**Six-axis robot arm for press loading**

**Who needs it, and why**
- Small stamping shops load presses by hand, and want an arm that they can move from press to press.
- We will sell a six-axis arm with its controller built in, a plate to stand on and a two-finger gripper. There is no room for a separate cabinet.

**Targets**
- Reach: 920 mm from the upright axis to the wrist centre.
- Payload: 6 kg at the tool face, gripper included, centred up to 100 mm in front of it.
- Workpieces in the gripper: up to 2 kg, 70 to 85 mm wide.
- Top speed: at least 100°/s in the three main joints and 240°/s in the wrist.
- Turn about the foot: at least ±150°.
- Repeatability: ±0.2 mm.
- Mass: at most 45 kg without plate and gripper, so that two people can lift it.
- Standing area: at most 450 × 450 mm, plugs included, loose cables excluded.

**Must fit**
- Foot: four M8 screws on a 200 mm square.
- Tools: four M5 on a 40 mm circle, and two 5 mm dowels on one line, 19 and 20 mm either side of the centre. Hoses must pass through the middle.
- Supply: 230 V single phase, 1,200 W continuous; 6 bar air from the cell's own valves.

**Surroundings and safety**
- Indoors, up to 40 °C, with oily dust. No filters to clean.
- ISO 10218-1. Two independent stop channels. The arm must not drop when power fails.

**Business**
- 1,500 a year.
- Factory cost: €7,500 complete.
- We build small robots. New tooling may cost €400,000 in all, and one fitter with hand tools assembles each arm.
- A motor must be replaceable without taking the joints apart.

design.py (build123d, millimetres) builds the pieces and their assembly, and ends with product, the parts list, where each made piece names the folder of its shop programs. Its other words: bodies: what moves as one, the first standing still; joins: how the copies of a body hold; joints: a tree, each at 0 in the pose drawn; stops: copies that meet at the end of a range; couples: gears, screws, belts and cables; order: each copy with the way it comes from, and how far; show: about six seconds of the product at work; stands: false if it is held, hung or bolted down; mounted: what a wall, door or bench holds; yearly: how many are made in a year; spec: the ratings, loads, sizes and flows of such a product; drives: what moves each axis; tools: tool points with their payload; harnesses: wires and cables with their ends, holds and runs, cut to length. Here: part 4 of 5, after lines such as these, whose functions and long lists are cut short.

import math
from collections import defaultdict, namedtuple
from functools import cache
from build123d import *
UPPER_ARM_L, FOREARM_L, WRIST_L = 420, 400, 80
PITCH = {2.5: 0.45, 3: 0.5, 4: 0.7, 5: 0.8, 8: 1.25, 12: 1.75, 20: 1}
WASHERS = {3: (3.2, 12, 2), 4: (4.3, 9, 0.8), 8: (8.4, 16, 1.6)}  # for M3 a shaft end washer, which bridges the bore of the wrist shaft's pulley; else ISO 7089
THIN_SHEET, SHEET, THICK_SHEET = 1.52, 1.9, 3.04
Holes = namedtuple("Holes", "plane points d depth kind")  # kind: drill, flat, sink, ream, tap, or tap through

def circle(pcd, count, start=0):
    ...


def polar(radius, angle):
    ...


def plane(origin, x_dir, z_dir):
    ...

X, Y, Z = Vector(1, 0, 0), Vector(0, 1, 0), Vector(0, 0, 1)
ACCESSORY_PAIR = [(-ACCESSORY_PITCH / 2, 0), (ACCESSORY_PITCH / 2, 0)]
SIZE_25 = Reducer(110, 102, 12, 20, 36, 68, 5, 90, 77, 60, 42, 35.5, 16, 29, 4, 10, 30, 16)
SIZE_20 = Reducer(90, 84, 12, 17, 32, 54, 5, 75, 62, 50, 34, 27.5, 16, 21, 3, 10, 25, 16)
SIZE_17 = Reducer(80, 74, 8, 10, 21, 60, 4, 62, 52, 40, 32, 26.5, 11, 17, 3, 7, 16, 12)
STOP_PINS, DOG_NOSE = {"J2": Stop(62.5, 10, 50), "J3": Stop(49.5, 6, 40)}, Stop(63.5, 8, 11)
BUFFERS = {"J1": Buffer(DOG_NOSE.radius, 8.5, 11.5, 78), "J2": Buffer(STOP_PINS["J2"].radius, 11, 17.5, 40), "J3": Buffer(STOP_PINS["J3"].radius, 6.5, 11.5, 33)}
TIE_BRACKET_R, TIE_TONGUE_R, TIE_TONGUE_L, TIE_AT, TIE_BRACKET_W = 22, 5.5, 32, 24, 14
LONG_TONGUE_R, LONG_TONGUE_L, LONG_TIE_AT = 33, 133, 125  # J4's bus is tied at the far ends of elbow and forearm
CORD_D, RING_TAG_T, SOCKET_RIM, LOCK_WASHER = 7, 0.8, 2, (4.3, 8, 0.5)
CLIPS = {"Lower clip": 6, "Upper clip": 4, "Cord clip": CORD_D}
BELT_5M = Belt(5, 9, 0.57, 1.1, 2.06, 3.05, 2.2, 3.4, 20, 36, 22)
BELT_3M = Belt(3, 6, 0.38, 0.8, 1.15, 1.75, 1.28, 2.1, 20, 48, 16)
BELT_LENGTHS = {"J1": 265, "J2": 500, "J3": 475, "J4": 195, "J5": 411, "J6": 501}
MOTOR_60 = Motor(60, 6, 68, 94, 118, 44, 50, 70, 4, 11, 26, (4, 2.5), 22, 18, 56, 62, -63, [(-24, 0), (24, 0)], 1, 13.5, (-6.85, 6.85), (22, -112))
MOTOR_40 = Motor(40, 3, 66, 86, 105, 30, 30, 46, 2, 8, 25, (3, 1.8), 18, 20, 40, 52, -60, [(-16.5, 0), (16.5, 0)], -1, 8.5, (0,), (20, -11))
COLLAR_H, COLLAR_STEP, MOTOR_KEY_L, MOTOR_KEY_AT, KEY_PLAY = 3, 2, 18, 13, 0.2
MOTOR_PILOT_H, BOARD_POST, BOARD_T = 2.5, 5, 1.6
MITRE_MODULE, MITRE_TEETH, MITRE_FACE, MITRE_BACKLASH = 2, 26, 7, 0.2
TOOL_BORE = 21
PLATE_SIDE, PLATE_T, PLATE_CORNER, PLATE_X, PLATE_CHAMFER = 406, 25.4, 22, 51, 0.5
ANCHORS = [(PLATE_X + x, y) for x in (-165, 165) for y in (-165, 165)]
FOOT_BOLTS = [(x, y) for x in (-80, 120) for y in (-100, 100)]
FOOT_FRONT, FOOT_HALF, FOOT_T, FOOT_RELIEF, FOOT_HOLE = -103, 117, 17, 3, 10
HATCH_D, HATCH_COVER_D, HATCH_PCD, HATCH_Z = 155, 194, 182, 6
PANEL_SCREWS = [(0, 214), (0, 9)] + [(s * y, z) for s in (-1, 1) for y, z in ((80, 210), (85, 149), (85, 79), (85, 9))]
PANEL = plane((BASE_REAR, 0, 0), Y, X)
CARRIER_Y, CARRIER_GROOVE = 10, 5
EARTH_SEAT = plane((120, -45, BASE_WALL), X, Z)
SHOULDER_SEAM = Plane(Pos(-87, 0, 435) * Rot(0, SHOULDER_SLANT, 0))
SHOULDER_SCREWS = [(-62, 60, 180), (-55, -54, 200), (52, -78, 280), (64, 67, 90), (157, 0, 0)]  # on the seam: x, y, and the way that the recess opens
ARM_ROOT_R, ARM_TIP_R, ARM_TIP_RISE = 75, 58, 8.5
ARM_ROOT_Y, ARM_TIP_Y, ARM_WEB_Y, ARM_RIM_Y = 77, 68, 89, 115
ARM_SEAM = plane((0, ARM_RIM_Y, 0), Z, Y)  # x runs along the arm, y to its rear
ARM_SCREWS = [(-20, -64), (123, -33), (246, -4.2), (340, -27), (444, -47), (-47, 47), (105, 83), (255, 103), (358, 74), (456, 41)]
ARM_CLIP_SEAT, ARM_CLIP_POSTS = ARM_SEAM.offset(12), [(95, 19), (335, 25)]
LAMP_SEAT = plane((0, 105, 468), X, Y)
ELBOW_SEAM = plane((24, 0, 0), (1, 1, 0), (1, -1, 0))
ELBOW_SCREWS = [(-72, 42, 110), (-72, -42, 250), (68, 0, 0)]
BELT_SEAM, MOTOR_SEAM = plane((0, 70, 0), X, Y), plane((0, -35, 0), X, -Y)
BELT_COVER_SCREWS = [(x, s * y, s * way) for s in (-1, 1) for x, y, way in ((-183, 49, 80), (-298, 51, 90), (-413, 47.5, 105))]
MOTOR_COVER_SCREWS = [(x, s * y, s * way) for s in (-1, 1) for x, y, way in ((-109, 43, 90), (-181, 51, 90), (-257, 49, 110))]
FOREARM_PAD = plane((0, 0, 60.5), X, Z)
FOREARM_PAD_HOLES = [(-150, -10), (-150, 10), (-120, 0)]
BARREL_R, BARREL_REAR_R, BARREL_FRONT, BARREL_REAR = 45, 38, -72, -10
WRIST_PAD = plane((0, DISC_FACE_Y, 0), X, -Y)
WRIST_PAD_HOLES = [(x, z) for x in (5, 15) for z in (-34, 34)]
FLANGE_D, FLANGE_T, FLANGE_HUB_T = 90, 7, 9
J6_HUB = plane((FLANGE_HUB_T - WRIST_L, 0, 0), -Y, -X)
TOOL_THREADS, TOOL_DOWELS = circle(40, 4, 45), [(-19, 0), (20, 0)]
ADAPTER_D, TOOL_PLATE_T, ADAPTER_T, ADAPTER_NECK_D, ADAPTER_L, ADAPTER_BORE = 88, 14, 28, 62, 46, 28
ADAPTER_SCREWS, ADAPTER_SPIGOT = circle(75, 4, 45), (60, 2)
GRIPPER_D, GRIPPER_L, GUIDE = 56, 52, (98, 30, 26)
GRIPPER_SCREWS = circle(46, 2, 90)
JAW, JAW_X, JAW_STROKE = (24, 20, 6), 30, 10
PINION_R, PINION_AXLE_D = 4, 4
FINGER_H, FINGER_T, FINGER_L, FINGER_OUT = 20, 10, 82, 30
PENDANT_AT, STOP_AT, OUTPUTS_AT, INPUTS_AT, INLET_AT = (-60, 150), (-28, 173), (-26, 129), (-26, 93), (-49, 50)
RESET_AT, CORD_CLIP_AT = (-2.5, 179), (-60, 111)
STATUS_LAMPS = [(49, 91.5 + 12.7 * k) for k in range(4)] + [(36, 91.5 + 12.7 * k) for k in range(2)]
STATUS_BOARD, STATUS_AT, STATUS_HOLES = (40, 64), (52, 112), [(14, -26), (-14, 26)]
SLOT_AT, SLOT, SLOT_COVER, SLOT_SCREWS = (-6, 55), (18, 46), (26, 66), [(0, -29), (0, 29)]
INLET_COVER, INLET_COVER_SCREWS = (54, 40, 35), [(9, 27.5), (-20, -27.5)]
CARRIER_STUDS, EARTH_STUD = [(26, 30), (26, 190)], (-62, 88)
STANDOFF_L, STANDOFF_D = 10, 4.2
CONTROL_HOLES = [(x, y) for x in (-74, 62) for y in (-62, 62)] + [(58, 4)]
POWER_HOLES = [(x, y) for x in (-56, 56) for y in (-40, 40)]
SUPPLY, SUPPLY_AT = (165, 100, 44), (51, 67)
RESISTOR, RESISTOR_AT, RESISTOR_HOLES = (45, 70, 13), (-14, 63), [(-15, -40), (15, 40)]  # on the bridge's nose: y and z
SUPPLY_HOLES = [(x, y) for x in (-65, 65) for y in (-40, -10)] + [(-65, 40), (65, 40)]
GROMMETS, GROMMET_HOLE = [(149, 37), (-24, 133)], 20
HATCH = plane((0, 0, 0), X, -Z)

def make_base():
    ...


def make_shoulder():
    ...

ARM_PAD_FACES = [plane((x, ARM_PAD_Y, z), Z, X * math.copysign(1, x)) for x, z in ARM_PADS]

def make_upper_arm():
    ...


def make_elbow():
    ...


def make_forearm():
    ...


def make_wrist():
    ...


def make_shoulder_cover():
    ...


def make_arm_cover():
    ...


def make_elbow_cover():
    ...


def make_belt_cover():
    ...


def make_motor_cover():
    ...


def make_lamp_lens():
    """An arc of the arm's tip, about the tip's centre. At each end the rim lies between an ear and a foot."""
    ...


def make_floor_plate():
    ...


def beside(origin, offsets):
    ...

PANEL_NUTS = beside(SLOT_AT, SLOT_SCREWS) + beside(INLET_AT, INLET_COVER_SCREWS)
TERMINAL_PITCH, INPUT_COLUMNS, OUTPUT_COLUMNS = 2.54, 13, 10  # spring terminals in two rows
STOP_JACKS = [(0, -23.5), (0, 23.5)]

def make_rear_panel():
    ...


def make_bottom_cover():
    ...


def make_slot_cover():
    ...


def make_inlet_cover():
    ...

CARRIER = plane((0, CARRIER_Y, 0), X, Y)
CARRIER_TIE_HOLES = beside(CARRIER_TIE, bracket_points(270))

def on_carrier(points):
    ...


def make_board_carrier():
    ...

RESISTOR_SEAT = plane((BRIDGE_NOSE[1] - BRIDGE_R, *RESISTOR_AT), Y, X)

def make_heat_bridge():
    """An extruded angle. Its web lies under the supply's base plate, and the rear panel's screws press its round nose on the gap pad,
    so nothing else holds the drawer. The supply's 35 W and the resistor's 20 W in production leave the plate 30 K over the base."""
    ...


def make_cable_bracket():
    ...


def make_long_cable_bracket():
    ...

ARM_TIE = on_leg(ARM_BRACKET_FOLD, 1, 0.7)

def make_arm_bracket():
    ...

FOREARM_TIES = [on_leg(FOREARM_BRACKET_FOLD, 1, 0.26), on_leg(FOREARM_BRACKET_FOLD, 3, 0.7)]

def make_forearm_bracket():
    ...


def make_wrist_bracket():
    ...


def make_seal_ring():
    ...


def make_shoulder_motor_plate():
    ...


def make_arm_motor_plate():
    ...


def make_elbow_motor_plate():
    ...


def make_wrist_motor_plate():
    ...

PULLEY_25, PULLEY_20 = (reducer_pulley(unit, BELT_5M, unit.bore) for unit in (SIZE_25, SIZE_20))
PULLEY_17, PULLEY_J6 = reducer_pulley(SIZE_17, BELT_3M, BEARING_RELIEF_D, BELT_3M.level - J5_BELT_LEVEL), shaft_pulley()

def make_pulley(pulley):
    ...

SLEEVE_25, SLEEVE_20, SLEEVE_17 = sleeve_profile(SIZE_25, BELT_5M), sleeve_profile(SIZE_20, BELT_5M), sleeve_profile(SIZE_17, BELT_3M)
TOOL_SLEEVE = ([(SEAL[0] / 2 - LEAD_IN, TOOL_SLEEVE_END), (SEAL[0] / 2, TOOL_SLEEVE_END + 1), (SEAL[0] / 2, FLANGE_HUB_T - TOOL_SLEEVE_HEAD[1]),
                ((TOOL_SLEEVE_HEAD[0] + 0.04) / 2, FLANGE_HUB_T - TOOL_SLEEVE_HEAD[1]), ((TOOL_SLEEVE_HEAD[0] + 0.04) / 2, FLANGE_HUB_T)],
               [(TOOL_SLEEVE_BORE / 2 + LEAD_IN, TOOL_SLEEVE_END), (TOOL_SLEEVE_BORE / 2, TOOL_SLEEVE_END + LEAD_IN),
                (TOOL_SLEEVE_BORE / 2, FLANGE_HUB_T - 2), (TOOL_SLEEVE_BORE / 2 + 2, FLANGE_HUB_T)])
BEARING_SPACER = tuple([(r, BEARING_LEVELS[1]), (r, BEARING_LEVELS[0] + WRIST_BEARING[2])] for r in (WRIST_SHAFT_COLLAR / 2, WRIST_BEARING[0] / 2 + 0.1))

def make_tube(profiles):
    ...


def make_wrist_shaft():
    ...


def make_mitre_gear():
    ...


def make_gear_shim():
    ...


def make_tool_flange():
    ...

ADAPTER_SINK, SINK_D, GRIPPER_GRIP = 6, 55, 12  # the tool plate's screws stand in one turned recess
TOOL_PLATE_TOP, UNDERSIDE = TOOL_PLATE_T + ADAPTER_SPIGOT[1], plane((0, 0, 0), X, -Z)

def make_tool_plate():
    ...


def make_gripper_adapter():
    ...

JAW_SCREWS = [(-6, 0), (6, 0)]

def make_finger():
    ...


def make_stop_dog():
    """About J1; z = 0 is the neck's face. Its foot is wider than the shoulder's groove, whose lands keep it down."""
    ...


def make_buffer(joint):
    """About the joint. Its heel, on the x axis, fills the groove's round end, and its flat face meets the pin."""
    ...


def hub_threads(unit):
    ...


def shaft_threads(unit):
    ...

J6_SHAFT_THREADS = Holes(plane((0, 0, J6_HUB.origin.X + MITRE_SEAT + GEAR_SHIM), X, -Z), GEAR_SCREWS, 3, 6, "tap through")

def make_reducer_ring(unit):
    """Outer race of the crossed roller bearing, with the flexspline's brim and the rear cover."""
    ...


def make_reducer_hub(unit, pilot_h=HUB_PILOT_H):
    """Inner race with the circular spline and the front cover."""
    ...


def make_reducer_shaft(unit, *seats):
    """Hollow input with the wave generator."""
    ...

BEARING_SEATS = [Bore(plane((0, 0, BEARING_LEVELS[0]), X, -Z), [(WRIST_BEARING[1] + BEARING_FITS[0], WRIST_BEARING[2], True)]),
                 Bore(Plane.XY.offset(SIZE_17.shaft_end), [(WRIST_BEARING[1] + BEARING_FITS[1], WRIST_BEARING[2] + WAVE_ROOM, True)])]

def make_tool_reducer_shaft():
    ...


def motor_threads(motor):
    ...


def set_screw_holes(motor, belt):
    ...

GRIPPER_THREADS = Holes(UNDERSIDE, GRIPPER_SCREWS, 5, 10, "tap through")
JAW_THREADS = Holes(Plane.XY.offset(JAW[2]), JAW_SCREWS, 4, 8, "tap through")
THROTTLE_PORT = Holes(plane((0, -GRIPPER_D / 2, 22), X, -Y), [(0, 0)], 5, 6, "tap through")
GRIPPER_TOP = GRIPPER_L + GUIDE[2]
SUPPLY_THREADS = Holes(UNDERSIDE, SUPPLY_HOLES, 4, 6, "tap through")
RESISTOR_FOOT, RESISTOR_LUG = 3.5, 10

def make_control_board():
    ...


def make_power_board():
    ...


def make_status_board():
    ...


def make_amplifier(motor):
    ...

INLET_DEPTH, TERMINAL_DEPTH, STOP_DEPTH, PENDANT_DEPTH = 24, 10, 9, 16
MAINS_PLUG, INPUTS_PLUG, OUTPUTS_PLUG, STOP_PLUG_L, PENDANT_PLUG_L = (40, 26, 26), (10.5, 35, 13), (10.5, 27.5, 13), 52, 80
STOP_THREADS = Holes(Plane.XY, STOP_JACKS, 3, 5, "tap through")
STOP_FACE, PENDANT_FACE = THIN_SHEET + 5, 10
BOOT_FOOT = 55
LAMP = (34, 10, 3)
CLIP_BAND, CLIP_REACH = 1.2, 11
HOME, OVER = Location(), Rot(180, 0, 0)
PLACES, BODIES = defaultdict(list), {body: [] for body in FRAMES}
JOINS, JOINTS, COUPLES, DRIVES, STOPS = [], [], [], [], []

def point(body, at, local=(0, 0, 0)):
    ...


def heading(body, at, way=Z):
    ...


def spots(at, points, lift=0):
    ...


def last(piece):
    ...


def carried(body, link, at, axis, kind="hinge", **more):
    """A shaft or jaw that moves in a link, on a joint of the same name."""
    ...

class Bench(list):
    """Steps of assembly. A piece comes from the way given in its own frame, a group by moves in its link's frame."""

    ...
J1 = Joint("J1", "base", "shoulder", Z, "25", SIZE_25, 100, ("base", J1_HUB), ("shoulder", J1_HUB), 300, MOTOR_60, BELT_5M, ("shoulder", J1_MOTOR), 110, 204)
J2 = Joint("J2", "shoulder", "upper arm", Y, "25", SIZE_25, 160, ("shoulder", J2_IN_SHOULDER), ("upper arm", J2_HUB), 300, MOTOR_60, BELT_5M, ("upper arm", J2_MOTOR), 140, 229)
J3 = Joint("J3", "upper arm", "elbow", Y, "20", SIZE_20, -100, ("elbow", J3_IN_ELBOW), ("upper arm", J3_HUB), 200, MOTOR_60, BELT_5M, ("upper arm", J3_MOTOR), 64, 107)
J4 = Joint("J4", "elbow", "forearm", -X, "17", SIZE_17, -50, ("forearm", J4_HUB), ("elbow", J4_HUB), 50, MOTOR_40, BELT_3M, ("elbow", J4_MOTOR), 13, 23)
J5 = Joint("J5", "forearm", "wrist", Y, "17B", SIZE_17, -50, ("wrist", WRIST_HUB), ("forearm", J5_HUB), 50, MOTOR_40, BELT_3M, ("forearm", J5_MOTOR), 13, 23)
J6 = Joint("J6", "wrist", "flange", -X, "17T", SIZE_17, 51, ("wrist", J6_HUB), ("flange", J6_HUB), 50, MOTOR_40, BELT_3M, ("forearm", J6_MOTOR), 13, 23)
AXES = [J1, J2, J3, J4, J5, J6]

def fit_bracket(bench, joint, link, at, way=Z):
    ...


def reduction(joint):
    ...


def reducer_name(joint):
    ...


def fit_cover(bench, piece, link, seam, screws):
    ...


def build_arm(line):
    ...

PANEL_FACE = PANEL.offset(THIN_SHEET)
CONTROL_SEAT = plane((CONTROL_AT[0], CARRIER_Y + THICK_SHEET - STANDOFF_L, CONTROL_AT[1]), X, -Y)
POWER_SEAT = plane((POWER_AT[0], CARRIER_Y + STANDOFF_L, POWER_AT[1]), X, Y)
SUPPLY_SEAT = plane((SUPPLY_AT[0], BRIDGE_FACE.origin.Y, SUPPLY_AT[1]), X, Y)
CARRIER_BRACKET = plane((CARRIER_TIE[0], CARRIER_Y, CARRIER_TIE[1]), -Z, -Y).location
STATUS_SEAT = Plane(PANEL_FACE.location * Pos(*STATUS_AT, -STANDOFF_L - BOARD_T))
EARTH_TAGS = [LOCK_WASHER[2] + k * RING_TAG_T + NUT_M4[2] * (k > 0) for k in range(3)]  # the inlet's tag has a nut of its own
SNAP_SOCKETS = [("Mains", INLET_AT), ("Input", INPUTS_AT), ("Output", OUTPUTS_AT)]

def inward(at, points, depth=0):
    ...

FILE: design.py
def build_controller():
    panel, carrier = Bench(), Bench()
    pressed = (panel.put("Rear panel", "base", PANEL), "press")  # nuts, studs and standoffs are clinched, and the light pipes are ribbed
    panel.put("Clinch nut M3", "base", *inward(PANEL, PANEL_NUTS), join=pressed)
    panel.put("Clinch nut M4", "base", *inward(PANEL, [CORD_CLIP_AT]), join=pressed)
    panel.put("Stud", "base", *inward(PANEL_FACE, CARRIER_STUDS), way=-Z, join=pressed)
    panel.put("Earth stud", "base", *inward(PANEL_FACE, [EARTH_STUD]), way=-Z, join=pressed)
    panel.put("Standoff", "base", *inward(PANEL_FACE, beside(STATUS_AT, STATUS_HOLES)), way=-Z, join=pressed)
    panel.put("Light pipe", "base", *spots(PANEL_FACE, STATUS_LAMPS), join=pressed)
    for name, at in SNAP_SOCKETS:
        panel.put(f"{name} socket", "base", *spots(PANEL_FACE, [at]), join=(pressed[0], "snap"))
    panel.put("Stop socket", "base", *spots(PANEL, [STOP_AT]), way=-Z)
    panel.put("Jack screw", "base", *spots(PANEL_FACE, beside(STOP_AT, STOP_JACKS)))
    panel.put("Pendant socket", "base", *spots(PANEL_FACE, [PENDANT_AT]))
    panel.put("Panel nut", "base", *inward(PANEL, [PENDANT_AT]))
    panel.put("Status board", "base", STATUS_SEAT, way=-Z)
    panel.put("Pan screw M3x6", "base", *inward(STATUS_SEAT, STATUS_HOLES))
    panel.put("Lock washer", "base", *inward(PANEL, [EARTH_STUD]))
    for level in EARTH_TAGS[::2]:
        panel.put("Nut M4", "base", *inward(PANEL, [EARTH_STUD], level + RING_TAG_T))

    pressed = (carrier.put("Board carrier", "base", CARRIER), "press")
    for board, seat, holes in (("Control board", CONTROL_SEAT, CONTROL_HOLES), ("Power board", POWER_SEAT, POWER_HOLES)):
        carrier.put("Standoff", "base", *spots(seat, holes, -STANDOFF_L), way=-Z, join=pressed)
    carrier.put("Grommet", "base", *spots(CARRIER, on_carrier(GROMMETS)))
    fit_bracket(carrier, J1, "base", CARRIER_BRACKET)
    carrier.put("Pan screw M4x8", "base", *spots(CARRIER, on_carrier(CARRIER_TIE_HOLES), THICK_SHEET))
    bridge = carrier.put("Heat bridge", "base", HOME, way=Y, travel=70)
    carrier.put("Gap pad", "base", HOME, way=-X, join=(bridge, "glue"))
    carrier.put("Braking resistor", "base", RESISTOR_SEAT)
    carrier.put("Cap screw M4x10", "base", *spots(RESISTOR_SEAT, RESISTOR_HOLES, RESISTOR_FOOT))
    carrier.put("Power supply", "base", SUPPLY_SEAT)
    carrier.put("Cap screw M4x20", "base", *inward(CARRIER, on_carrier(beside(SUPPLY_AT, SUPPLY_HOLES))))
    for board, seat, holes in (("Control board", CONTROL_SEAT, CONTROL_HOLES), ("Power board", POWER_SEAT, POWER_HOLES)):
        carrier.put(board, "base", seat)
        carrier.put("Pan screw M3x6", "base", *spots(seat, holes, BOARD_T))
    panel.group("carrier", carrier, "base", X * -60)
    panel.put("Nut M4", "base", *inward(PANEL, CARRIER_STUDS, THICK_SHEET), travel=10)
    return panel


# ---------------------------------------------------------------- covers, and what is fitted on site
LENS_SEAT = plane((0, ARM_RIM_Y, UPPER_ARM_L + ARM_TIP_RISE), X, -Y)
ARM_CLIPS = [spot * Rot(0, 0, turn) for spot, turn in zip(spots(ARM_CLIP_SEAT, ARM_CLIP_POSTS), (295, 240))]
CORD_CLIP = PANEL_FACE.location * Pos(*CORD_CLIP_AT) * Rot(0, 0, 90)
COVERS = [("Shoulder cover", "shoulder", SHOULDER_SEAM, SHOULDER_SCREWS), ("Arm cover", "upper arm", ARM_SEAM, ARM_SCREWS), ("Elbow cover", "elbow", ELBOW_SEAM, ELBOW_SCREWS),
          ("Belt cover", "forearm", BELT_SEAM, BELT_COVER_SCREWS), ("Motor cover", "forearm", MOTOR_SEAM, MOTOR_COVER_SCREWS)]


def close_arm(line):
    line.put("Servo lamp", "upper arm", LAMP_SEAT)
    for clip, at in zip(CLIPS, ARM_CLIPS):
        line.put(clip, "upper arm", at)
    line.put("Pan screw M4x10", "upper arm", LAMP_SEAT.offset(LAMP[2]), *spots(ARM_CLIP_SEAT, ARM_CLIP_POSTS, 2 * CLIP_BAND))
    line.group("controller", build_controller(), "base", X * 260)
    line.put("Pan screw M4x8", "base", *spots(PANEL_FACE, PANEL_SCREWS))
    line.put("Slot cover", "base", *spots(PANEL_FACE, [SLOT_AT]))
    line.put("Pan screw M3x6", "base", *spots(PANEL_FACE, beside(SLOT_AT, SLOT_SCREWS), THIN_SHEET))
    line.put("Bottom cover", "base", HATCH.offset(-HATCH_Z))
    line.put("Pan screw M4x8", "base", *spots(HATCH, circle(HATCH_PCD, 6), THIN_SHEET - HATCH_Z))
    line.put("Lamp lens", "upper arm", LENS_SEAT, way=-Z)
    for lid in COVERS[1:]:
        fit_cover(line, *lid)


TOOL_PLATE_SEAT = J6_HUB.offset(FLANGE_HUB_T)
ADAPTER_SEAT = TOOL_PLATE_SEAT.offset(TOOL_PLATE_T)
GRIPPER_SEAT = ADAPTER_SEAT.offset(ADAPTER_L)
THROTTLE_SEAT = GRIPPER_SEAT.location * THROTTLE_PORT.plane.location


def build_gripper():
    hand = Bench()
    seats = [GRIPPER_SEAT.location * Rot(0, 0, turn) * Pos(JAW_X, 0, GRIPPER_TOP) for turn in (0, 180)]
    slides = [carried(name, "flange", at, heading("flange", at, -X), "slide", range=[0, JAW_STROKE]) for name, at in zip(("grip", "far jaw"), seats)]
    spindle = carried("gripper pinion", "flange", GRIPPER_SEAT, heading("flange", GRIPPER_SEAT))
    body, pinion, *jaws = hand.unit(("Gripper body", "flange", GRIPPER_SEAT), ("Gripper pinion", spindle, GRIPPER_SEAT.offset(GRIPPER_TOP)), *zip(("Gripper jaw", "Gripper far jaw"), slides, seats))
    for slide, at, jaw in zip(slides, seats, jaws):
        hand.put("Finger", slide, at * plane((0, FINGER_H / 2, JAW[2]), X, -Y).location, way=Y)
        hand.put("Cap screw M4x16", slide, *spots(at, JAW_SCREWS, JAW[2] + FINGER_T), travel=100)
        STOPS.extend({"joint": slide, "at": end, "between": [jaw, body]} for end in (0, JAW_STROKE))
    hand.put("Gripper adapter", "flange", ADAPTER_SEAT, way=-Z)
    hand.put("Cap screw M5x20", "flange", *inward(GRIPPER_SEAT, GRIPPER_SCREWS, GRIPPER_GRIP), travel=60)
    COUPLES.append({"follows": spindle, "drive": slides[0], "ratio": 1 / math.radians(PINION_R), "between": [pinion, jaws[0]], "unit": True})
    COUPLES.append({"follows": slides[1], "drive": spindle, "ratio": math.radians(PINION_R), "between": [jaws[1], pinion], "unit": True})
    DRIVES.append({"joint": slides[0], "by": [body, jaws[0]], "rated": 140, "peak": 190, "speed": 100})
    return hand


def install(line, robot):
    line.put("Floor plate", "base", Pos(0, 0, -PLATE_T))
    line.put("Anchor", "base", *spots(HOME, ANCHORS))
    line.group("robot", robot, "base", Z * 60)
    for side in (-1, 1):
        line.put("Washer M8", "base", *spots(HOME, [bolt for bolt in FOOT_BOLTS if bolt[1] * side > 0], FOOT_T - 1), travel=20)
    line.put("Cap screw M8x35", "base", *spots(HOME, FOOT_BOLTS, FOOT_T - 1 + WASHERS[8][2]), travel=60)
    for name, at in SNAP_SOCKETS:
        line.put(f"{name} plug", "base", *spots(PANEL_FACE, [at], SOCKET_RIM), join=(f"{name} socket-1", "press"))
    line.put("Stop plug", "base", *spots(PANEL, [STOP_AT], STOP_FACE), join=("Stop socket-1", "press"))
    line.put("Pendant plug", "base", *spots(PANEL_FACE, [PENDANT_AT], PENDANT_FACE), join=("Pendant socket-1", "press"))
    line.put("Pendant boot", "base", *spots(PANEL_FACE, [PENDANT_AT], PENDANT_FACE), join=("Pendant plug-1", "press"))
    line.put("Inlet cover", "base", PANEL_FACE.location * Pos(*INLET_AT) * Rot(0, 0, 90))
    line.put("Pan screw M3x6", "base", *spots(PANEL_FACE, beside(INLET_AT, INLET_COVER_SCREWS), THIN_SHEET))
    line.put("Cord clip", "base", CORD_CLIP)
    line.put("Pan screw M4x8", "base", CORD_CLIP * Pos(0, 0, 2 * CLIP_BAND))
    brackets = [("Wrist bracket", "wrist", WRIST_PAD, WRIST_PAD_HOLES), ("Forearm bracket", "forearm", FOREARM_PAD, FOREARM_PAD_HOLES[:2])]
    for piece, link, pad, holes in brackets + [("Arm bracket", "upper arm", pad, ACCESSORY_PAIR) for pad in ARM_PAD_FACES[:2]]:
        line.put(piece, link, pad)
        line.put("Washer M4", link, *spots(pad, holes, THICK_SHEET))
        line.put("Pan screw M4x10", link, *spots(pad, holes, THICK_SHEET + WASHERS[4][2]))
    line.put("Tool plate", "flange", TOOL_PLATE_SEAT)
    line.put("Cap screw M5x16", "flange", *spots(TOOL_PLATE_SEAT, TOOL_THREADS, TOOL_PLATE_TOP - ADAPTER_SINK))
    line.group("gripper", build_gripper(), "flange", X * -40)
    line.put("Cap screw M5x40", "flange", *spots(ADAPTER_SEAT, ADAPTER_SCREWS, ADAPTER_T), travel=150)
    line.put("Throttle", "flange", THROTTLE_SEAT)


# The screws of reducers, pulleys, gears, motors and cable brackets are set with thread locker, which no join names
ROBOT, ORDER = Bench(), Bench()
build_arm(ROBOT)
close_arm(ROBOT)
install(ORDER, ROBOT)

# ================================================================ wiring
# Rails
#   mains 100-240 V: cord, fused inlet (T10A), "Mains" to the supply; its earth goes to a stud of its own on the rear panel, and on to the supply and the base
#   VIN 48 V 20 A, 40 A for moments: supply, "DC" to the power board and its 25 A blade fuse
#   MOTORS 48 V: VIN behind an ideal diode and two transistor switches in series, one for each stop channel; a chopper holds it under 54 V.
#     The braking resistor has a slow 4 A fuse of its own, and its thermal switch feeds both stop channels
#   +48V 19.6 A at rated power: MOTORS behind a 20 A blade fuse, on four AWG20 out and five back, for the bridges of J1 to J3
#   WRIST 48 V 3.6 A: MOTORS behind a slow 4 A fuse, for the bridges of J4 to J6 and the lamp
#   SAFE 48 V 1 A: VIN behind a 2 A fuse, two force-guided relays in series, one for each channel, and a soft start; for all brakes and gate drivers.
#     No motor can feed it, so either channel takes the torque off and closes the brakes, whatever the processors do
#   AUX 48 V 0.3 A: VIN behind a 3 A fuse; the bus takes it to each amplifier's 5 and 3.3 V converters, so the encoders stay alive in a stop
#   +24V 1 A: converter on the power board, by "Link" to the control board's 5 and 3.3 V; it leaves the robot only through fuses,
#     of 0.5 A (pendant), 0.2 A (stop channels) and 0.1 A (brake release)
# Loads
#   motors, brakes and encoders of J1 to J3: Amplifier 60-1 to -3, 10 A rms a phase and 20 A for 3 s; of J4 to J6: Amplifier 40-1 to -3, 2 and 4 A; each by the motor's own leads
#   amplifiers: RS-485 from the control board, on a twisted pair in the six bus cables that run from one to the next through the hollow joints; terminated at both ends
#   each stop channel, with test pulses of its own: FEED, the cell's stop button (D-sub), CHAIN, the pendant's button, STOP, the pendant's mode key; from there either
#     AUTO and the gate switch (D-sub), or the pendant's enabling switch; CLEAR, the processor's consent, RUN, and that channel's relay and transistor switch.
#     These open 0.35 to 1.2 s after the chain: the drives first stop the arm in 0.25 s, and the brakes close at rest (stop category 1)
#   brake release without drive power: a held button on the D-sub, from RESCUE to FREE, feeds SAFE alone. The joint chosen on the pendant is freed, its windings shorted
#   gripper: two hoses and its switch's lead, through the hollow wrist and outside the arm to the cell's valve; no fan


def way(link, *places):
    return [point(link, HOME, place) for place in places]


def header(board, ref, **more):
    return {"board": board, "ref": ref, **more}


def terminal(copy, by, link, at, local=(0, 0, 0), out=Z, row=X, **more):
    return {"on": copy, "by": by, "at": point(link, at, local), "out": heading(link, at, out), "row": heading(link, at, row), **more}


def hold(kind, copy, local, along):
    piece, number = copy.rsplit("-", 1)
    at = PLACES[piece][int(number) - 1]
    return {kind: copy, "at": list((at * Pos(*local)).position), "along": list((at * Pos(*along)).position - at.position)}


def clipped(clip):
    return hold("by", f"{clip}-1", (-CLIP_REACH, 0, CLIPS[clip] / 2 + CLIP_BAND), Y)


def harness(name, after, start, end, run, holds=None, **cores):
    """From end a to end b."""
    return {"name": name, "after": after, "ends": {"a": start, "b": end}, "holds": holds or {}, "runs": [["a", *run, "b"]], **cores}


def straight(nets, size, colours, amps):
    """Wires from pin to like pin."""
    return [[net, f"a.{k}", f"b.{k}", f"{size} {colour}", amps] for k, (net, colour) in enumerate(zip(nets.split(), colours.split()), 1)]


# ---------------------------------------------------------------- the arm's bus and the motors' leads
BUS_14, BUS_6 = "GND GND GND GND GND WRIST BUS_A +48V +48V +48V +48V SAFE AUX BUS_B", "GND SAFE BUS_A +48V AUX BUS_B"
LINK, STATUS = "+24V GND BUS_A BUS_B RUN1 RUN2 RESTED SENSE +3V3 MIDDLE SDA SCL COOL FREE", "+3V3 GND SDA SCL"
STOP_CHAINS = "FEED1 CHAIN1 FEED2 CHAIN2 AUTO1 CLEAR1 AUTO2 CLEAR2 GUARD LATCH TELL1 TOLD1 TELL2 TOLD2 RESCUE FREE"  # TELL and TOLD pass the stop on to the presses
PENDANT = "TP_24V GND TP_A TP_B CHAIN1 STOP1 CHAIN2 STOP2 AUTO1 CLEAR1 AUTO2 CLEAR2"
SERVICE_LOOP = 300  # the earth lead, like the loop of the bus, lets the controller be drawn right out before it is undone
ENCODER = "+5V GND ENC_A ENC_B"
MOTOR_LEADS = {60: {"windings": ("U V W", -4), "encoder": (ENCODER, -18.5), "brake": ("SAFE BRAKE", 9)},  # nets, and the plug's place along the amplifier's edge
               40: {"windings and brake": ("U V W SAFE BRAKE", 2.5), "encoder": (ENCODER, -11)}}
BUS_AMPS = {300: 7.35, 200: 4.9, 50: 1.2}  # at rated power and 85% efficiency
PHASE_AMPS = {300: 9.8, 200: 6.6, 50: 1.8}  # rms at rated torque, with 0.096 N m an ampere


def paired(wires):
    """The two wires of an RS-485 line are twisted together at a lay of 20. The pair has no jacket, so that it takes the joints' twist."""
    return [[net, a, b, size.replace(" ", " twisted pair ", net.endswith(("_A", "_B"))), amps] for net, a, b, size, amps in wires]


def bus_wires(served, nets=BUS_14, pins=range(1, 15)):
    """Fine-stranded PTFE wires, which slide on each other where they twist, with the currents of the joints that they serve."""
    amps = lambda motor: sum(BUS_AMPS[joint.watts] for joint in served if joint.motor is motor)
    kinds = {"+48V": ("AWG20", "red", amps(MOTOR_60) or amps(MOTOR_40)), "WRIST": ("AWG22", "violet", amps(MOTOR_40)), "SAFE": ("AWG24", "yellow", 0.15 * len(served)),
             "AUX": ("AWG24", "orange", 0.05 * len(served)), "BUS_A": ("AWG26", "white", 0.05), "BUS_B": ("AWG26", "blue", 0.05)}
    kinds["GND"] = "AWG20", "black", sum(kind[2] for net, kind in kinds.items() if net in nets)
    return paired([[net, f"a.{pin}", f"b.{k}", "{} PTFE flex {}".format(*kinds[net]), round(kinds[net][2] / nets.count(net), 2)] for k, (pin, net) in enumerate(zip(pins, nets.split()), 1)])

def through_joint(name, after, start, end, lead_in, twisting, lead_out, holds, wires):
    """The length that twists between the two holds wears a loose braid."""
    near, far = holds
    runs = [["a", *lead_in, near], {"via": [near, *twisting, far], "cover": "braid"}, [far, *lead_out, "b"]]
    return harness(name, after, start, end, [], holds, wires=wires) | {"runs": runs}


def bus_cables():
    j1_top, j2, j3, j1_foot = (hold("tie", f"Cable bracket-{k}", (0, 0, TIE_AT), Z) for k in range(1, 5))
    j4_front, j4_rear = (hold("tie", f"Long cable bracket-{k}", (LONG_TONGUE_R - 3.5, 0, LONG_TIE_AT), Z) for k in (1, 2))
    a1, a2, a3, a4, a5, a6 = (f"Amplifier {side}-{k}" for side in (60, 40) for k in (1, 2, 3))
    cables = [
        through_joint("Bus to J1", "Pulley 25-1", header("Power board-1", "J2", after="@controller"), header(a1, "J1"), [60],
                      [430, *way("base", (-18, -42, 180), (6, -56, 146), (24, -58, 108), (18, -42, 86), (3, -24, 104), (-2, -14, 138), (0, -4, 236))],
                      [120, *way("shoulder", (3, -18, 368), (-4, -42, 346), (-22, -50, 332))],
                      {"base": j1_foot | {"after": "@controller"}, "shoulder": j1_top | {"after": "@J1 motor unit"}}, bus_wires(AXES)),
        through_joint("Bus to J2", f"{reducer_name(J2)} ring-1", header(a1, "J2"), header(a2, "J2", after="Lower clip-1"),
                      [145, *way("shoulder", (-80, -53, 337), (-101, -45, 362), (-110, -22, 398))], [210, *way("upper arm", (0, 112, 0), (6, 135, 18), (20, 132, 60))],
                      [140, *way("upper arm", (58, 131, 138), (76, 112, 159))], {"shoulder": j2, "arm": clipped("Lower clip") | {"after": "Lower clip-1"}}, bus_wires(AXES[1:])),
        harness("Bus to J3", "J3 belt-1", header(a2, "J1"), header(a3, "J2", keyed="label"), [90, *way("upper arm", (82, 100, 212))], wires=bus_wires(AXES[2:])),
        through_joint("Bus to J4", "Upper clip-1", header(a3, "J1", keyed="label"), header(a4, "J1", keyed="label"),
                      [140, *way("upper arm", (88, 110, 275), (62, 131, 298))], [195, *way("upper arm", (22, 132, 368), (7, 134, 404), (0, 112, UPPER_ARM_L))],
                      [100, *way("elbow", (12, 4, 10), (40, -18, 24))], {"arm": clipped("Upper clip"), "elbow": j3}, bus_wires(AXES[3:], BUS_6, (1, 12, 7, 6, 13, 14))),
        through_joint("Bus to J6", "J6 belt-1", header(a4, "J2"), header(a6, "J1", fitted_in_place=True),  # its crimped contacts pass J4 without their housing
                      [115, *way("elbow", (60, -48, 18), (76, -22, -12))], [340, *way("elbow", (0, 0, -20), (-75, 0, 0)), *way("forearm", (-125, 0, 0), (-180, 0, -27))],
                      [148, *way("forearm", (-260, -16, -31), (-235, -36, -28), (-215, -50, -6), (-198, -50, 14))], {"elbow": j4_rear, "forearm": j4_front}, bus_wires(AXES[4:], BUS_6)),
        harness("Bus to J5", "J6 belt-1", header(a6, "J2"), header(a5, "J1"), [55, *way("forearm", (-221, -52, 30))], wires=bus_wires([J5], BUS_6))]
    lamp = cables[3]  # here the wrist's rail becomes the small amplifiers' +48V; the lamp shares its pins
    lamp["wires"][BUS_6.split().index("+48V")][0] = "WRIST>+48V"
    lamp["ends"]["lamp"] = terminal("Servo lamp-1", "lead", "upper arm", LAMP_SEAT, (LAMP[0] / 2, 0, LAMP[2] / 2), X, Y, pitch=2)
    lamp["runs"].append(["arm", 150, *way("upper arm", (32, 130, 385), (38, 127, 420), (32, 110, 455)), "lamp"])
    lamp["wires"] += [["WRIST", "a.6", "lamp.1", "AWG24 flex red", 0.01], ["GND", "a.2", "lamp.2", "AWG24 flex black", 0.01]]
    return cables


def motor_leads():
    leads = []
    for k, (joint, drive) in enumerate(zip(AXES, DRIVES)):
        (link, seat), motor, (x, z) = joint.seat, joint.motor, joint.motor.lead_at
        board, unit = f"Amplifier {motor.side}-{k % 3 + 1}", drive["by"][0].replace("Stator", "Encoder" if motor is MOTOR_60 else "Stator")
        phase, amps = "AWG16" if motor is MOTOR_60 else "AWG24", PHASE_AMPS[joint.watts]
        cores = {"U": (phase, "red", amps), "V": (phase, "white", amps), "W": (phase, "black", amps), "SAFE": ("AWG24", "yellow", 0.15), "BRAKE": ("AWG24", "yellow", 0.15),
                 **{net: ("AWG28", colour, 0.1) for net, colour in zip(ENCODER.split(), ("red", "black", "green", "blue"))}}
        for ref, (name, (nets, y)) in enumerate(MOTOR_LEADS[motor.side].items(), 3):
            wires = paired([[net, f"a.{pin}", f"b.{pin}", "{} PTFE {}".format(*cores[net]), cores[net][2]] for pin, net in enumerate(nets.split(), 1)])
            outlet = terminal(unit, "lead", link, seat, (x, 0.75 * y * motor.bus_way, z), X, Y * motor.bus_way, pitch=2.1 if name == "windings" else 1.5)
            leads.append(harness(f"{joint.name} {name}", board, outlet, header(board, f"J{ref}"), [30 if motor is MOTOR_60 else 26], wires=wires))
    return leads


# ---------------------------------------------------------------- in the controller
def behind(piece, by, at, depth, **more):
    return terminal(f"{piece}-1", by, "base", PANEL_FACE, (*at, -depth), -Z, Y, **more)


def controller_wires():
    control, power, done = "Control board-1", "Power board-1", last("Nut M4")
    supply = lambda y: terminal("Power supply-1", "ferrule", "base", SUPPLY_SEAT, (SUPPLY[0] / 2, y, SUPPLY[2] / 2), X, Y, pitch=8)
    earths = [terminal("Earth stud-1", "ring M4", "base", PANEL, (*EARTH_STUD, -level), Vector(*polar(1, angle)), -Z) for level, angle in zip(EARTH_TAGS, (0, 45, 95))]
    resistor = lambda x: terminal("Braking resistor-1", "lead", "base", RESISTOR_SEAT, (x, RESISTOR[1] / 2, RESISTOR[2] / 2), Y, X, pitch=3)
    earth_wire = straight("PE", "1.5 mm2 600 V", "green-yellow", 0)
    return [
        harness("Mains", done, behind("Mains socket", "spade 4.8", (INLET_AT[0] + 5, INLET_AT[1]), INLET_DEPTH, pitch=14), supply(22),
                [110, *way("base", (122, -25, 42), (GROMMETS[0][0], CARRIER_Y, GROMMETS[0][1]))], wires=straight("L N", "1.5 mm2 600 V", "brown blue", 10)),
        harness("Earth", "Lock washer-2", behind("Mains socket", "spade 4.8", (INLET_AT[0] - 8, INLET_AT[1]), INLET_DEPTH), earths[0],
                [85, *way("base", (128, -55, 68), (150, -42, 86))], wires=earth_wire),
        harness("Supply earth", "Nut M4-1", earths[1], supply(34) | {"after": done},
                [190, *way("base", (148, -42, 108), (128, -32, 70), (GROMMETS[0][0] + 3, -8, GROMMETS[0][1]), (GROMMETS[0][0] + 3, 22, GROMMETS[0][1] - 4))], wires=earth_wire),
        harness("Base earth", "Lock washer-1", terminal("Base-1", "ring M4", "base", EARTH_SEAT, (0, 0, LOCK_WASHER[2]), -X, Z), earths[2] | {"after": "@controller"},
                [SERVICE_LOOP, *way("base", (50, -50, 20), (25, -60, 60), (60, -66, 112), (130, -68, 124))], wires=earth_wire),
        harness("DC", power, supply(-14), header(power, "J1"), [54], wires=straight("GND VIN", "2.5 mm2 silicone", "black red", 20)),
        harness("Braking", power, resistor(4), header(power, "J5"), [145, *way("base", (-51, 7, 132), (-30, 42, 158))], wires=straight("BRAKING DUMP", "AWG18 PTFE", "white white", 4)),
        harness("Thermal switch", power, resistor(-6), header(power, "J6"), [145, *way("base", (-51, 5, 142), (-30, 34, 152))], wires=straight("+24V COOL", "AWG24 PTFE", "blue blue", 0.2)),
        harness("Link", power, header(power, "J3"), header(control, "J1"), [80, *way("base", (GROMMETS[1][0], CARRIER_Y, GROMMETS[1][1]))],
                wires=paired(straight(LINK, "AWG24", "red black white blue yellow orange brown violet pink white green grey blue orange", 1))),
        harness("Status", done, header(power, "J4"), header("Status board-1", "J1"), [70], wires=straight(STATUS, "AWG26", "red black green grey", 0.05)),
        harness("Stop chains", done, header(control, "J4"), behind("Stop socket", "solder", STOP_AT, STOP_DEPTH + THIN_SHEET, pitch=2.8), [80],
                wires=straight(STOP_CHAINS, "AWG26", "yellow yellow orange orange brown brown violet violet red pink green green grey grey white blue", 0.1)),
        harness("Pendant lines", done, header(control, "J5"), behind("Pendant socket", "solder", PENDANT_AT, PENDANT_DEPTH, pitch=1.5), [110],
                wires=paired(straight(PENDANT, "AWG26", "red black white blue yellow yellow orange orange brown brown violet violet", 0.3))),
        *(harness(f"{name}s", done, header(control, ref, exit=list(X)), behind(f"{name} socket", "lead", at, TERMINAL_DEPTH), [length],
                  cables=[{"kind": f"ribbon {ways}-way", "from": "a", "to": "b", "amps": 0.1}])
          for name, ref, at, ways, length in (("Input", "J2", INPUTS_AT, 26, 85), ("Output", "J3", OUTPUTS_AT, 20, 70)))]


# ---------------------------------------------------------------- to the cell
def plugged(name, by, local, out):
    return terminal(f"{name} socket-1", by, "base", PANEL_FACE, local, out, Y, drawn=f"{name} plug-1")


def cords():
    """From the plugs on the panel, over the floor plate, to where they go on across the floor. All but the pendant's are tied into one bundle."""
    on_plate = PLATE_T + 6
    away = lambda at, out: {"by": "open", "at": at, "out": out}
    ends = {"mains": plugged("Mains", "C13", (INLET_AT[0] - MAINS_PLUG[0] / 2, INLET_AT[1], SOCKET_RIM + MAINS_PLUG[2] / 2), -X),
            "inputs": plugged("Input", f"Dupont 2x{INPUT_COLUMNS}", (INPUTS_AT[0] - INPUTS_PLUG[0] / 2, CORD_CLIP_AT[1] - CLIP_REACH, CORD_D / 2 + CLIP_BAND), -X),
            "outputs": plugged("Output", f"Dupont 2x{OUTPUT_COLUMNS}", (*OUTPUTS_AT, SOCKET_RIM + OUTPUTS_PLUG[2]), Z),
            "stop": plugged("Stop", "D-sub 25", (*STOP_AT, STOP_FACE - THIN_SHEET + STOP_PLUG_L), Z)}
    kinds = [("3x1 black mains cable", CORD_D, 10), ("26x0.14 black control cable", CORD_D, 0.5), ("20x0.14 grey control cable", CORD_D, 0.5), ("16x0.25 white control cable", 8, 0.5)]
    bundle = {"name": "Cell cables", "after": "Cord clip-1", "ends": ends | {"cell": away([-208, -177, 9], [0.85, -0.5, 0])},
              "holds": {"clip": clipped("Cord clip"), "tie": {"at": [60, -226, on_plate], "along": [-0.97, -0.25, 0]}},
              "runs": [["mains", 235, [178, -125, 52], [130, -190, on_plate], "tie"], ["inputs", 29, "clip", 255, [165, -125, 85], [120, -185, on_plate + 8], "tie"],
                       ["outputs", 375, [228, -36, 120], [205, -115, on_plate + 12], [140, -192, on_plate], "tie"],
                       ["stop", 430, [266, -38, 140], [222, -115, on_plate + 14], [150, -200, on_plate], "tie"],
                       {"via": ["tie", 295, [-50, -240, 16], [-135, -222, 10], "cell"], "cover": "ties"}],
              "cables": [{"kind": kind, "d": d, "from": end, "to": "cell", "amps": amps} for end, (kind, d, amps) in zip(ends, kinds)]}
    run = [440, point("base", PANEL_FACE, (*PENDANT_AT, PENDANT_FACE + PENDANT_PLUG_L)), [292, -74, 140], [262, -140, 55], [234, -202, on_plate], [262, -258, 6]]
    return [bundle, harness("Pendant cable", "Cord clip-1", plugged("Pendant", "M23 12", (*PENDANT_AT, PENDANT_FACE + BOOT_FOOT), Z), away([340, -305, CORD_D / 2], [-0.85, 0.5, 0]), run,
                            cables=[{"kind": "12x0.14 orange pendant cable", "d": CORD_D, "from": "a", "to": "b", "amps": 0.5}])]


HOSE_D, HOSE_BUNDLE, SWITCH_LEAD_D = 4, 8, 3
GRIPPER_PORTS, SWITCH_PORT = {"open": (6, 0, 0), "close": (-6, 0, 0)}, (0, 7, 0)
SWITCH_PLUGS_AT = (28, -10, 7.6)


def gripper_lines():
    """They slide through the hollow wrist, which gives J6 its length to twist; the loop beside the forearm gives J4 its slack."""
    ties = {name: hold("tie", copy, at.offset((HOSE_BUNDLE + THICK_SHEET) / 2).origin, at.x_dir) for name, copy, at in (
        ("front", "Forearm bracket-1", FOREARM_TIES[0]), ("rear", "Forearm bracket-1", FOREARM_TIES[1]), ("upper", "Arm bracket-2", ARM_TIE), ("lower", "Arm bracket-1", ARM_TIE))}
    ties["upper"]["along"] = list(0.8 * Y - 0.6 * Vector(ties["upper"]["along"]))  # they come down across this bracket
    port = lambda by, at: terminal("Gripper body-1", by, "flange", GRIPPER_SEAT, at, -Z, after="Gripper body-1")  # the hoses' fittings swivel
    plug = lambda out, **more: terminal("Forearm bracket-1", "M8 3", "forearm", FOREARM_PAD.location * FOREARM_TIES[0].location, SWITCH_PLUGS_AT, out, Y, **more)
    wrist = lambda y: [*way("wrist", (-WRIST_L, y, 0), (BARREL_REAR, y, 0), (25, y, 0)), [-106, y - 12, 698], [-62, y - 5, 750], [-35, y, 788]]
    lead = {"kind": "3x0.14 black robot cable", "d": SWITCH_LEAD_D}
    trunk = ["rear", 670, [160, -20, 775], [145, -75, 740], [89, -100, 706], [29, -85, 742], [38, -42, 793], [103, 30, 826], [185, 45, 825], [235, 70, 800],
             "upper", 410, [150, 135, 730], [60, 120, 665], "lower"]
    drop = ["lower", 1060, [-200, 125, 450], [-225, 160, 270], [-235, 190, 90], [-290, 215, 40], [-350, 235, 140], [-440, 270, 150], "cell"]
    lines = {"name": "Gripper lines", "after": "Tool plate-1", "holds": ties,
             "ends": {**{name: port("fitting", at) for name, at in GRIPPER_PORTS.items()}, "switch": plug(X, mates="Gripper switch.b"), "cell": {"by": "open", "at": [-440, 270, HOSE_BUNDLE / 2], "out": [-0.4, 0.2, 0.9]}},
             "runs": [*([name, 400, *wrist(-at[0] * 0.7), "front"] for name, at in GRIPPER_PORTS.items()), ["front", 111, "rear"], ["switch", 49, "rear"],
                      {"via": trunk, "cover": "ties"}, {"via": drop, "cover": "ties"}],
             "cables": [*({"kind": "white PU hose", "d": HOSE_D, "from": name, "to": "cell"} for name in GRIPPER_PORTS), lead | {"from": "switch", "to": "cell"}]}
    link = harness("Throttle hose", "Throttle-1", terminal("Throttle-1", "fitting", "flange", THROTTLE_SEAT, (0, 4, 13), Y),
                   terminal("Gripper body-1", "fitting", "flange", GRIPPER_SEAT, (0, -GUIDE[1] / 2, GRIPPER_TOP - 18), -Y), [46], cables=[{"kind": "white PU hose", "d": 3, "from": "a", "to": "b"}])
    return [lines, link, harness("Gripper switch", "Tool plate-1", port("lead", SWITCH_PORT), plug(-X, mates="Gripper lines.switch"), [420, *wrist(0)], cables=[lead | {"from": "a", "to": "b"}])]


HARNESSES = [*bus_cables(), *motor_leads(), *controller_wires(), *cords(), *gripper_lines()]


# ================================================================ bill of materials
def copies(piece, shape):
    return [at * shape for at in PLACES[piece]]


def made(material, finish, *names):
    return {name: {"folder": name.lower().replace(" ", "_"), "material": material, "finish": finish} for name in names}


def bought(name, material, finish, grams, *threads):
    """A thread is a group of tapped holes, or the diameter and length of a shank that points down."""
    entry = {"bought": name, "material": material, "finish": finish, "grams": grams}
    for thread in threads:
        if isinstance(thread, Holes):
            ends = [[list(thread.plane.from_local_coords((x, y, z))) for z in (0, -thread.depth)] for x, y in thread.points]
            entry.setdefault("threads", []).extend({"male": False, "d": thread.d, "pitch": PITCH[thread.d], "from": a, "to": b} for a, b in ends)
        else:
            entry["threads"] = [{"male": True, "d": thread[0], "pitch": PITCH[thread[0]], "from": [0, 0, 0], "to": [0, 0, -thread[1]]}]
    return entry


def reducer_parts(joint, grams):
    bore_d = TOOL_BORE if joint is J6 else joint.unit.bore
    series = "flat" if joint.unit is SIZE_17 else "high-torque"
    name = f"hollow strain wave reducer, {series} size {joint.size}, {reduction(joint)}:1, {joint.peak} N m peak, bore {bore_d}, with crossed roller bearing and lip seals"
    name += ", its input bored by its maker for two bearings 6800: 19 N6 x 5 and 19 G6 x 6" * (joint is J5)
    threads = [], [hub_threads(joint.unit)], [J6_SHAFT_THREADS if joint is J6 else shaft_threads(joint.unit)]
    return {f"{reducer_name(joint)} {part}": bought(name, "steel", "steel", mass, *holes) for part, mass, holes in zip(("ring", "hub", "input"), grams, threads)}


def motor_parts(joint, grams):
    name = f"AC servo motor 48 V {joint.watts} W, 3000 rpm rated and 6000 at most, {joint.motor.side} square, with spring brake and battery-free absolute encoder"
    looks = [("Stator", "aluminium", "black paint", motor_threads(joint.motor)), ("Rotor", "steel", "steel", []), ("Brake", "steel", "dark grey paint", []), ("Encoder", "PBT", "black plastic", [])]
    return {f"{part} {joint.watts} W": bought(name, material, finish, mass, *holes) for (part, material, finish, holes), mass in zip(looks, grams)}


def standard(kind, norm):
    return {name: {"bought": f"{norm} {name.split()[-1]}"} for name in PLACES if name.startswith(kind)}


WHITE, BLUE = "#e9ebe8", "#141f7a"
STEEL, STAINLESS, ALLOY = "steel DC01", "stainless steel 304", "aluminium 6061-T6"
PIECES = {
    **made("mild steel S235", "#463f41 paint", "Floor plate"),
    **made("aluminium A356", f"{WHITE} paint", "Base", "Shoulder", "Upper arm", "Elbow", "Forearm"),
    **made("aluminium A356", f"{BLUE} paint", "Wrist"),
    **made("ABS V0", f"{WHITE} plastic", *(piece for piece, *_ in COVERS)),
    **made("PC", "#ff6a1e plastic", "Lamp lens"),
    **made(STEEL, "zinc steel", "Rear panel", "Bottom cover", "Slot cover", "Inlet cover", "Cable bracket", "Long cable bracket", "Seal ring",
           "Shoulder motor plate", "Arm motor plate", "Elbow motor plate", "Wrist motor plate"),
    **made("mild steel S235", "zinc steel", "Arm bracket", "Forearm bracket", "Wrist bracket"),  # they carry only the hoses, and bear 70 N at their tips
    **made("aluminium 5052-H32", "aluminium", "Board carrier"),
    **made(ALLOY, "aluminium", "Heat bridge"),
    **made(STAINLESS, "stainless steel", "Gear shim"),
    **made("TPE", "black rubber", *(f"{joint} buffer" for joint in BUFFERS)),  # polyester elastomer, 72 Shore D
    **made(ALLOY, "aluminium", "Pulley 25", "Pulley 20", "Pulley 17", "Wrist shaft pulley", "Tool plate", "Gripper adapter", "Finger"),
    **made("acetal (POM)", "white plastic", "Cable sleeve 25", "Cable sleeve 20", "Cable sleeve 17"),
    **made("stainless steel 303", "stainless steel", "Tool flange", "Tool sleeve", "Bearing spacer"),
    **made("steel C45", "blackened steel", "Wrist shaft", "Stop dog"),
    **made("FR4", "green plastic", "Control board", "Power board", "Status board", "Amplifier 60", "Amplifier 40"),
    **reducer_parts(J1, (650, 1200, 200)), **reducer_parts(J2, (650, 1200, 200)), **reducer_parts(J3, (420, 790, 120)),
    **reducer_parts(J4, (260, 280, 120)), **reducer_parts(J5, (260, 280, 120)), **reducer_parts(J6, (260, 270, 120)),
    **motor_parts(J1, (850, 270, 400, 60)), **motor_parts(J3, (720, 220, 400, 60)), **motor_parts(J4, (280, 70, 180, 40)),
    **{f"Motor pulley {belt.pitch}M": bought(f"flanged timing pulley HTD {belt.pitch}M, {belt.small} teeth, bore {motor.shaft} H7 with keyway and two M4", "aluminium", "aluminium", grams, *set_screw_holes(motor, belt))
       for motor, belt, grams in ((MOTOR_60, BELT_5M, 28), (MOTOR_40, BELT_3M, 12))},
    **{f"{j.name} belt": bought(f"timing belt HTD {BELT_LENGTHS[j.name]}-{j.belt.pitch}M-{j.belt.width}", "rubber", "black rubber", round(BELT_LENGTHS[j.name] * j.belt.width * j.belt.pitch / 1300)) for j in AXES},
    "Mitre gear": bought(f"Zerol mitre gear, module {MITRE_MODULE}, {MITRE_TEETH} teeth, case-hardened to 58 HRC, lapped and sold as a matched pair, bored and drilled by its maker",
                         "hardened steel, 58 HRC", "steel", 109),
    "Gripper body": bought(GRIPPER_NAME := "rack and pinion air cylinder, two-jaw parallel gripper, 6 bar, stroke 10 mm a jaw", "aluminium", "aluminium", 480, GRIPPER_THREADS, THROTTLE_PORT),
    **{jaw: bought(GRIPPER_NAME, "steel", "steel", 65, JAW_THREADS) for jaw in ("Gripper jaw", "Gripper far jaw")},
    "Gripper pinion": bought(GRIPPER_NAME, "steel", "steel", 3),
    "Throttle": bought("elbow throttle fitting M5, for hose 3", "brass", "brass", 6, (5, 4)),
    "Power supply": bought("base-plate cooled power supply, 100-240 V in, 48 V 20 A 960 W out, 40 A for 5 s", "aluminium", "aluminium", 1100, SUPPLY_THREADS),
    "Braking resistor": bought("flat braking resistor in an aluminium case, 4.7 ohm 100 W, with a thermal switch that opens at 120 C, and leads", "aluminium", "aluminium", 110),
    "Gap pad": bought("soft thermal gap pad 50 x 92 x 3, 5 W/m K, self-adhesive on one face and dry on the other", "silicone rubber", "grey rubber", 45),
    "Mains socket": bought("snap-in mains inlet IEC 60320 C14, 250 V 10 A, with fuse T10A", "PA6", "black plastic", 18),
    "Mains plug": bought("angled mains plug IEC 60320 C13", "PVC", "black plastic", 35),
    "Input socket": bought("snap-in panel header, 2 x 13 poles at 2.54", "PA6", "black plastic", 6),
    "Input plug": bought("spring terminal plug, 2 x 13 poles at 2.54", "PA6", "black plastic", 8),
    "Output socket": bought("snap-in panel header, 2 x 10 poles at 2.54", "PA6", "black plastic", 5),
    "Output plug": bought("spring terminal plug, 2 x 10 poles at 2.54", "PA6", "black plastic", 6),
    "Stop socket": bought("D-sub 25 panel socket with M3 inserts", "steel", "zinc steel", 14, STOP_THREADS),
    "Stop plug": bought("D-sub 25 plug in a hood with thumb screws", "ABS", "#d8d5cb plastic", 35),
    "Jack screw": bought("D-sub jack screw M3", "brass", "nickel", 1, (3, 6)),
    "Pendant socket": bought("round panel socket M23, 12 poles, for a hole of 20", "brass", "nickel", 35, (20, PENDANT_DEPTH)),
    "Panel nut": bought("panel nut M20x1, 24 across, 4 high", "brass", "nickel", 6, Holes(Plane.XY.offset(4), [(0, 0)], 20, 4, "tap through")),
    "Pendant plug": bought("round plug M23, 12 poles", "brass", "nickel", 80),
    "Pendant boot": bought("rubber bend relief for a cable of 7", "rubber", "black rubber", 3),
    "Light pipe": bought("press-in light pipe 3 x 8", "PC", "clear", 0.1),
    "Servo lamp": bought("LED lamp module, orange, 48 V 0.5 W, with leads", "PC", "white plastic", 4),
    "Grommet": bought("open grommet 20 x 15 x 3", "rubber", "black rubber", 2) | {"flexible": True},
    **{clip: bought(f"cable clip {d}, for M4", "PA6", "black plastic", 1) for clip, d in CLIPS.items()},
    **{f"Stop pin {d}": bought(f"hardened dowel pin {d} m6 x {length}, steel, ISO 8734", "hardened steel, 60 HRC", "ground steel", round(d * d * length / 162)) for _, d, length in STOP_PINS.values()},
    "Spring pin": bought("slotted spring pin 3 x 16, ISO 8752", "spring steel", "blackened steel", 0.6),
    "Shaft seal": bought("shaft seal 20 x 26 x 4, NBR", "rubber NBR", "black rubber", 2),
    "Wave spring": bought("wave spring for a bore of 19, 16.4 x 18.6 x 0.25, 4 waves, 1.4 high when free, 20 N at 1 high", "spring steel", "steel", 0.1) | {"flexible": True},
    "Key": bought("parallel key DIN6885 A 2 x 2 x 10, steel C45", "steel C45", "steel", 0.3),
    **{f"Motor key {w}": bought(f"parallel key DIN6885 A {w} x {w} x {MOTOR_KEY_L}, steel C45", "steel C45", "steel", grams) for w, grams in ((4, 2.2), (3, 1.2))},
    "Large washer M3": bought("large thick shaft end washer M3, 3.2 x 12 x 2, zinc steel", "steel", "zinc steel", 1.6),
    "Lock washer": bought("toothed lock washer DIN6798 A 4.3", "steel", "zinc steel", 0.1),
    "Anchor": bought("concrete screw 12 x 100 with washer head", "steel", "zinc steel", 50),
    "O-ring": {"bought": "ORING 64x1.5"}, "Bearing outer ring": {"bought": "BEARING 6800"}, "Bearing inner ring": {"bought": "BEARING 6800"},  # sealed, 2RS
    "Earth screw": {"bought": "ISO4762 M4x10"}, "Grease plug": {"bought": "ISO4026 M5x5"},
    "Dowel": {"bought": "ISO2338 5x10"}, "Stud": {"bought": "STUD M4x12"}, "Earth stud": {"bought": "STUD M4x12"}, "Standoff": {"bought": "STANDOFF M3x10"},
    **standard("Cap screw", "ISO4762"), **standard("Pan screw", "ISO7045"), **standard("Countersunk", "ISO10642"), **standard("Set screw", "ISO4026"),
    **standard("Washer", "ISO7089"), **standard("Nut", "ISO4032"), **standard("Clinch nut", "CLINCH")}

if __name__ == "__main__":
    assembly = Compound(children=[
        *copies("Floor plate", make_floor_plate()),  # Floor plate
        *copies("Base", make_base()),  # Base
        *copies("Shoulder", make_shoulder()),  # Shoulder
        *copies("Upper arm", make_upper_arm()),  # Upper arm
        *copies("Elbow", make_elbow()),  # Elbow
        *copies("Forearm", make_forearm()),  # Forearm
        *copies("Wrist", make_wrist()),  # Wrist
        *copies("Shoulder cover", make_shoulder_cover()),  # Shoulder cover
        *copies("Arm cover", make_arm_cover()),  # Arm cover
        *copies("Elbow cover", make_elbow_cover()),  # Elbow cover
        *copies("Belt cover", make_belt_cover()),  # Belt cover
        *copies("Motor cover", make_motor_cover()),  # Motor cover
        *copies("Lamp lens", make_lamp_lens()),  # Lamp lens
        *copies("Rear panel", make_rear_panel()),  # Rear panel
        *copies("Bottom cover", make_bottom_cover()),  # Bottom cover
        *copies("Slot cover", make_slot_cover()),  # Slot cover
        *copies("Inlet cover", make_inlet_cover()),  # Inlet cover
        *copies("Board carrier", make_board_carrier()),  # Board carrier
        *copies("Heat bridge", make_heat_bridge()),  # Heat bridge
        *copies("Cable bracket", make_cable_bracket()),  # Cable bracket
        *copies("Long cable bracket", make_long_cable_bracket()),  # Long cable bracket
        *copies("Arm bracket", make_arm_bracket()),  # Arm bracket
        *copies("Forearm bracket", make_forearm_bracket()),  # Forearm bracket
        *copies("Wrist bracket", make_wrist_bracket()),  # Wrist bracket
        *copies("Seal ring", make_seal_ring()),  # Seal ring
        *copies("Shoulder motor plate", make_shoulder_motor_plate()),  # Shoulder motor plate
        *copies("Arm motor plate", make_arm_motor_plate()),  # Arm motor plate
        *copies("Elbow motor plate", make_elbow_motor_plate()),  # Elbow motor plate
        *copies("Wrist motor plate", make_wrist_motor_plate()),  # Wrist motor plate
        *copies("Wrist shaft", make_wrist_shaft()),  # Wrist shaft
        *copies("Mitre gear", make_mitre_gear()),  # Mitre gear
        *copies("Gear shim", make_gear_shim()),  # Gear shim
        *copies("Stop dog", make_stop_dog()),  # Stop dog
        *copies("J1 buffer", make_buffer("J1")),  # J1 buffer
        *copies("J2 buffer", make_buffer("J2")),  # J2 buffer
        *copies("J3 buffer", make_buffer("J3")),  # J3 buffer
        *copies("Tool flange", make_tool_flange()),  # Tool flange
        *copies("Tool plate", make_tool_plate()),  # Tool plate
        *copies("Gripper adapter", make_gripper_adapter()),  # Gripper adapter
        *copies("Finger", make_finger()),  # Finger
        *copies("Pulley 25", make_pulley(PULLEY_25)),  # Pulley 25
        *copies("Cable sleeve 25", make_tube(SLEEVE_25)),  # Cable sleeve 25
        *copies("Pulley 20", make_pulley(PULLEY_20)),  # Pulley 20
        *copies("Cable sleeve 20", make_tube(SLEEVE_20)),  # Cable sleeve 20
        *copies("Pulley 17", make_pulley(PULLEY_17)),  # Pulley 17
        *copies("Cable sleeve 17", make_tube(SLEEVE_17)),  # Cable sleeve 17
        *copies("Wrist shaft pulley", make_pulley(PULLEY_J6)),  # Wrist shaft pulley
        *copies("Tool sleeve", make_tube(TOOL_SLEEVE)),  # Tool sleeve
        *copies("Bearing spacer", make_tube(BEARING_SPACER)),  # Bearing spacer
        *copies("Control board", make_control_board()),  # Control board
        *copies("Power board", make_power_board()),  # Power board
        *copies("Status board", make_status_board()),  # Status board
        *copies("Amplifier 60", make_amplifier(MOTOR_60)),  # Amplifier 60
        *copies("Amplifier 40", make_amplifier(MOTOR_40)),  # Amplifier 40
        *copies("Reducer 25 i100 ring", make_reducer_ring(SIZE_25)),  # Reducer 25 i100 ring
        *copies("Reducer 25 i100 hub", make_reducer_hub(SIZE_25)),  # Reducer 25 i100 hub
        *copies("Reducer 25 i100 input", make_reducer_shaft(SIZE_25)),  # Reducer 25 i100 input
        *copies("Reducer 25 i160 ring", make_reducer_ring(SIZE_25)),  # Reducer 25 i160 ring
        *copies("Reducer 25 i160 hub", make_reducer_hub(SIZE_25)),  # Reducer 25 i160 hub
        *copies("Reducer 25 i160 input", make_reducer_shaft(SIZE_25)),  # Reducer 25 i160 input
        *copies("Reducer 20 i100 ring", make_reducer_ring(SIZE_20)),  # Reducer 20 i100 ring
        *copies("Reducer 20 i100 hub", make_reducer_hub(SIZE_20)),  # Reducer 20 i100 hub
        *copies("Reducer 20 i100 input", make_reducer_shaft(SIZE_20)),  # Reducer 20 i100 input
        *copies("Reducer 17 i50 ring", make_reducer_ring(SIZE_17)),  # Reducer 17 i50 ring
        *copies("Reducer 17 i50 hub", make_reducer_hub(SIZE_17)),  # Reducer 17 i50 hub
        *copies("Reducer 17 i50 input", make_reducer_shaft(SIZE_17)),  # Reducer 17 i50 input
        *copies("Reducer 17B i50 ring", make_reducer_ring(SIZE_17)),  # Reducer 17B i50 ring
        *copies("Reducer 17B i50 hub", make_reducer_hub(SIZE_17)),  # Reducer 17B i50 hub

        *copies("Reducer 17B i50 input", make_reducer_shaft(SIZE_17, *BEARING_SEATS)),  # Reducer 17B i50 input
        *copies("Reducer 17T i50 ring", make_reducer_ring(SIZE_17)),  # Reducer 17T i50 ring
        *copies("Reducer 17T i50 hub", make_reducer_hub(SIZE_17, pilot_h=0)),  # Reducer 17T i50 hub
        *copies("Reducer 17T i50 input", make_tool_reducer_shaft()),  # Reducer 17T i50 input
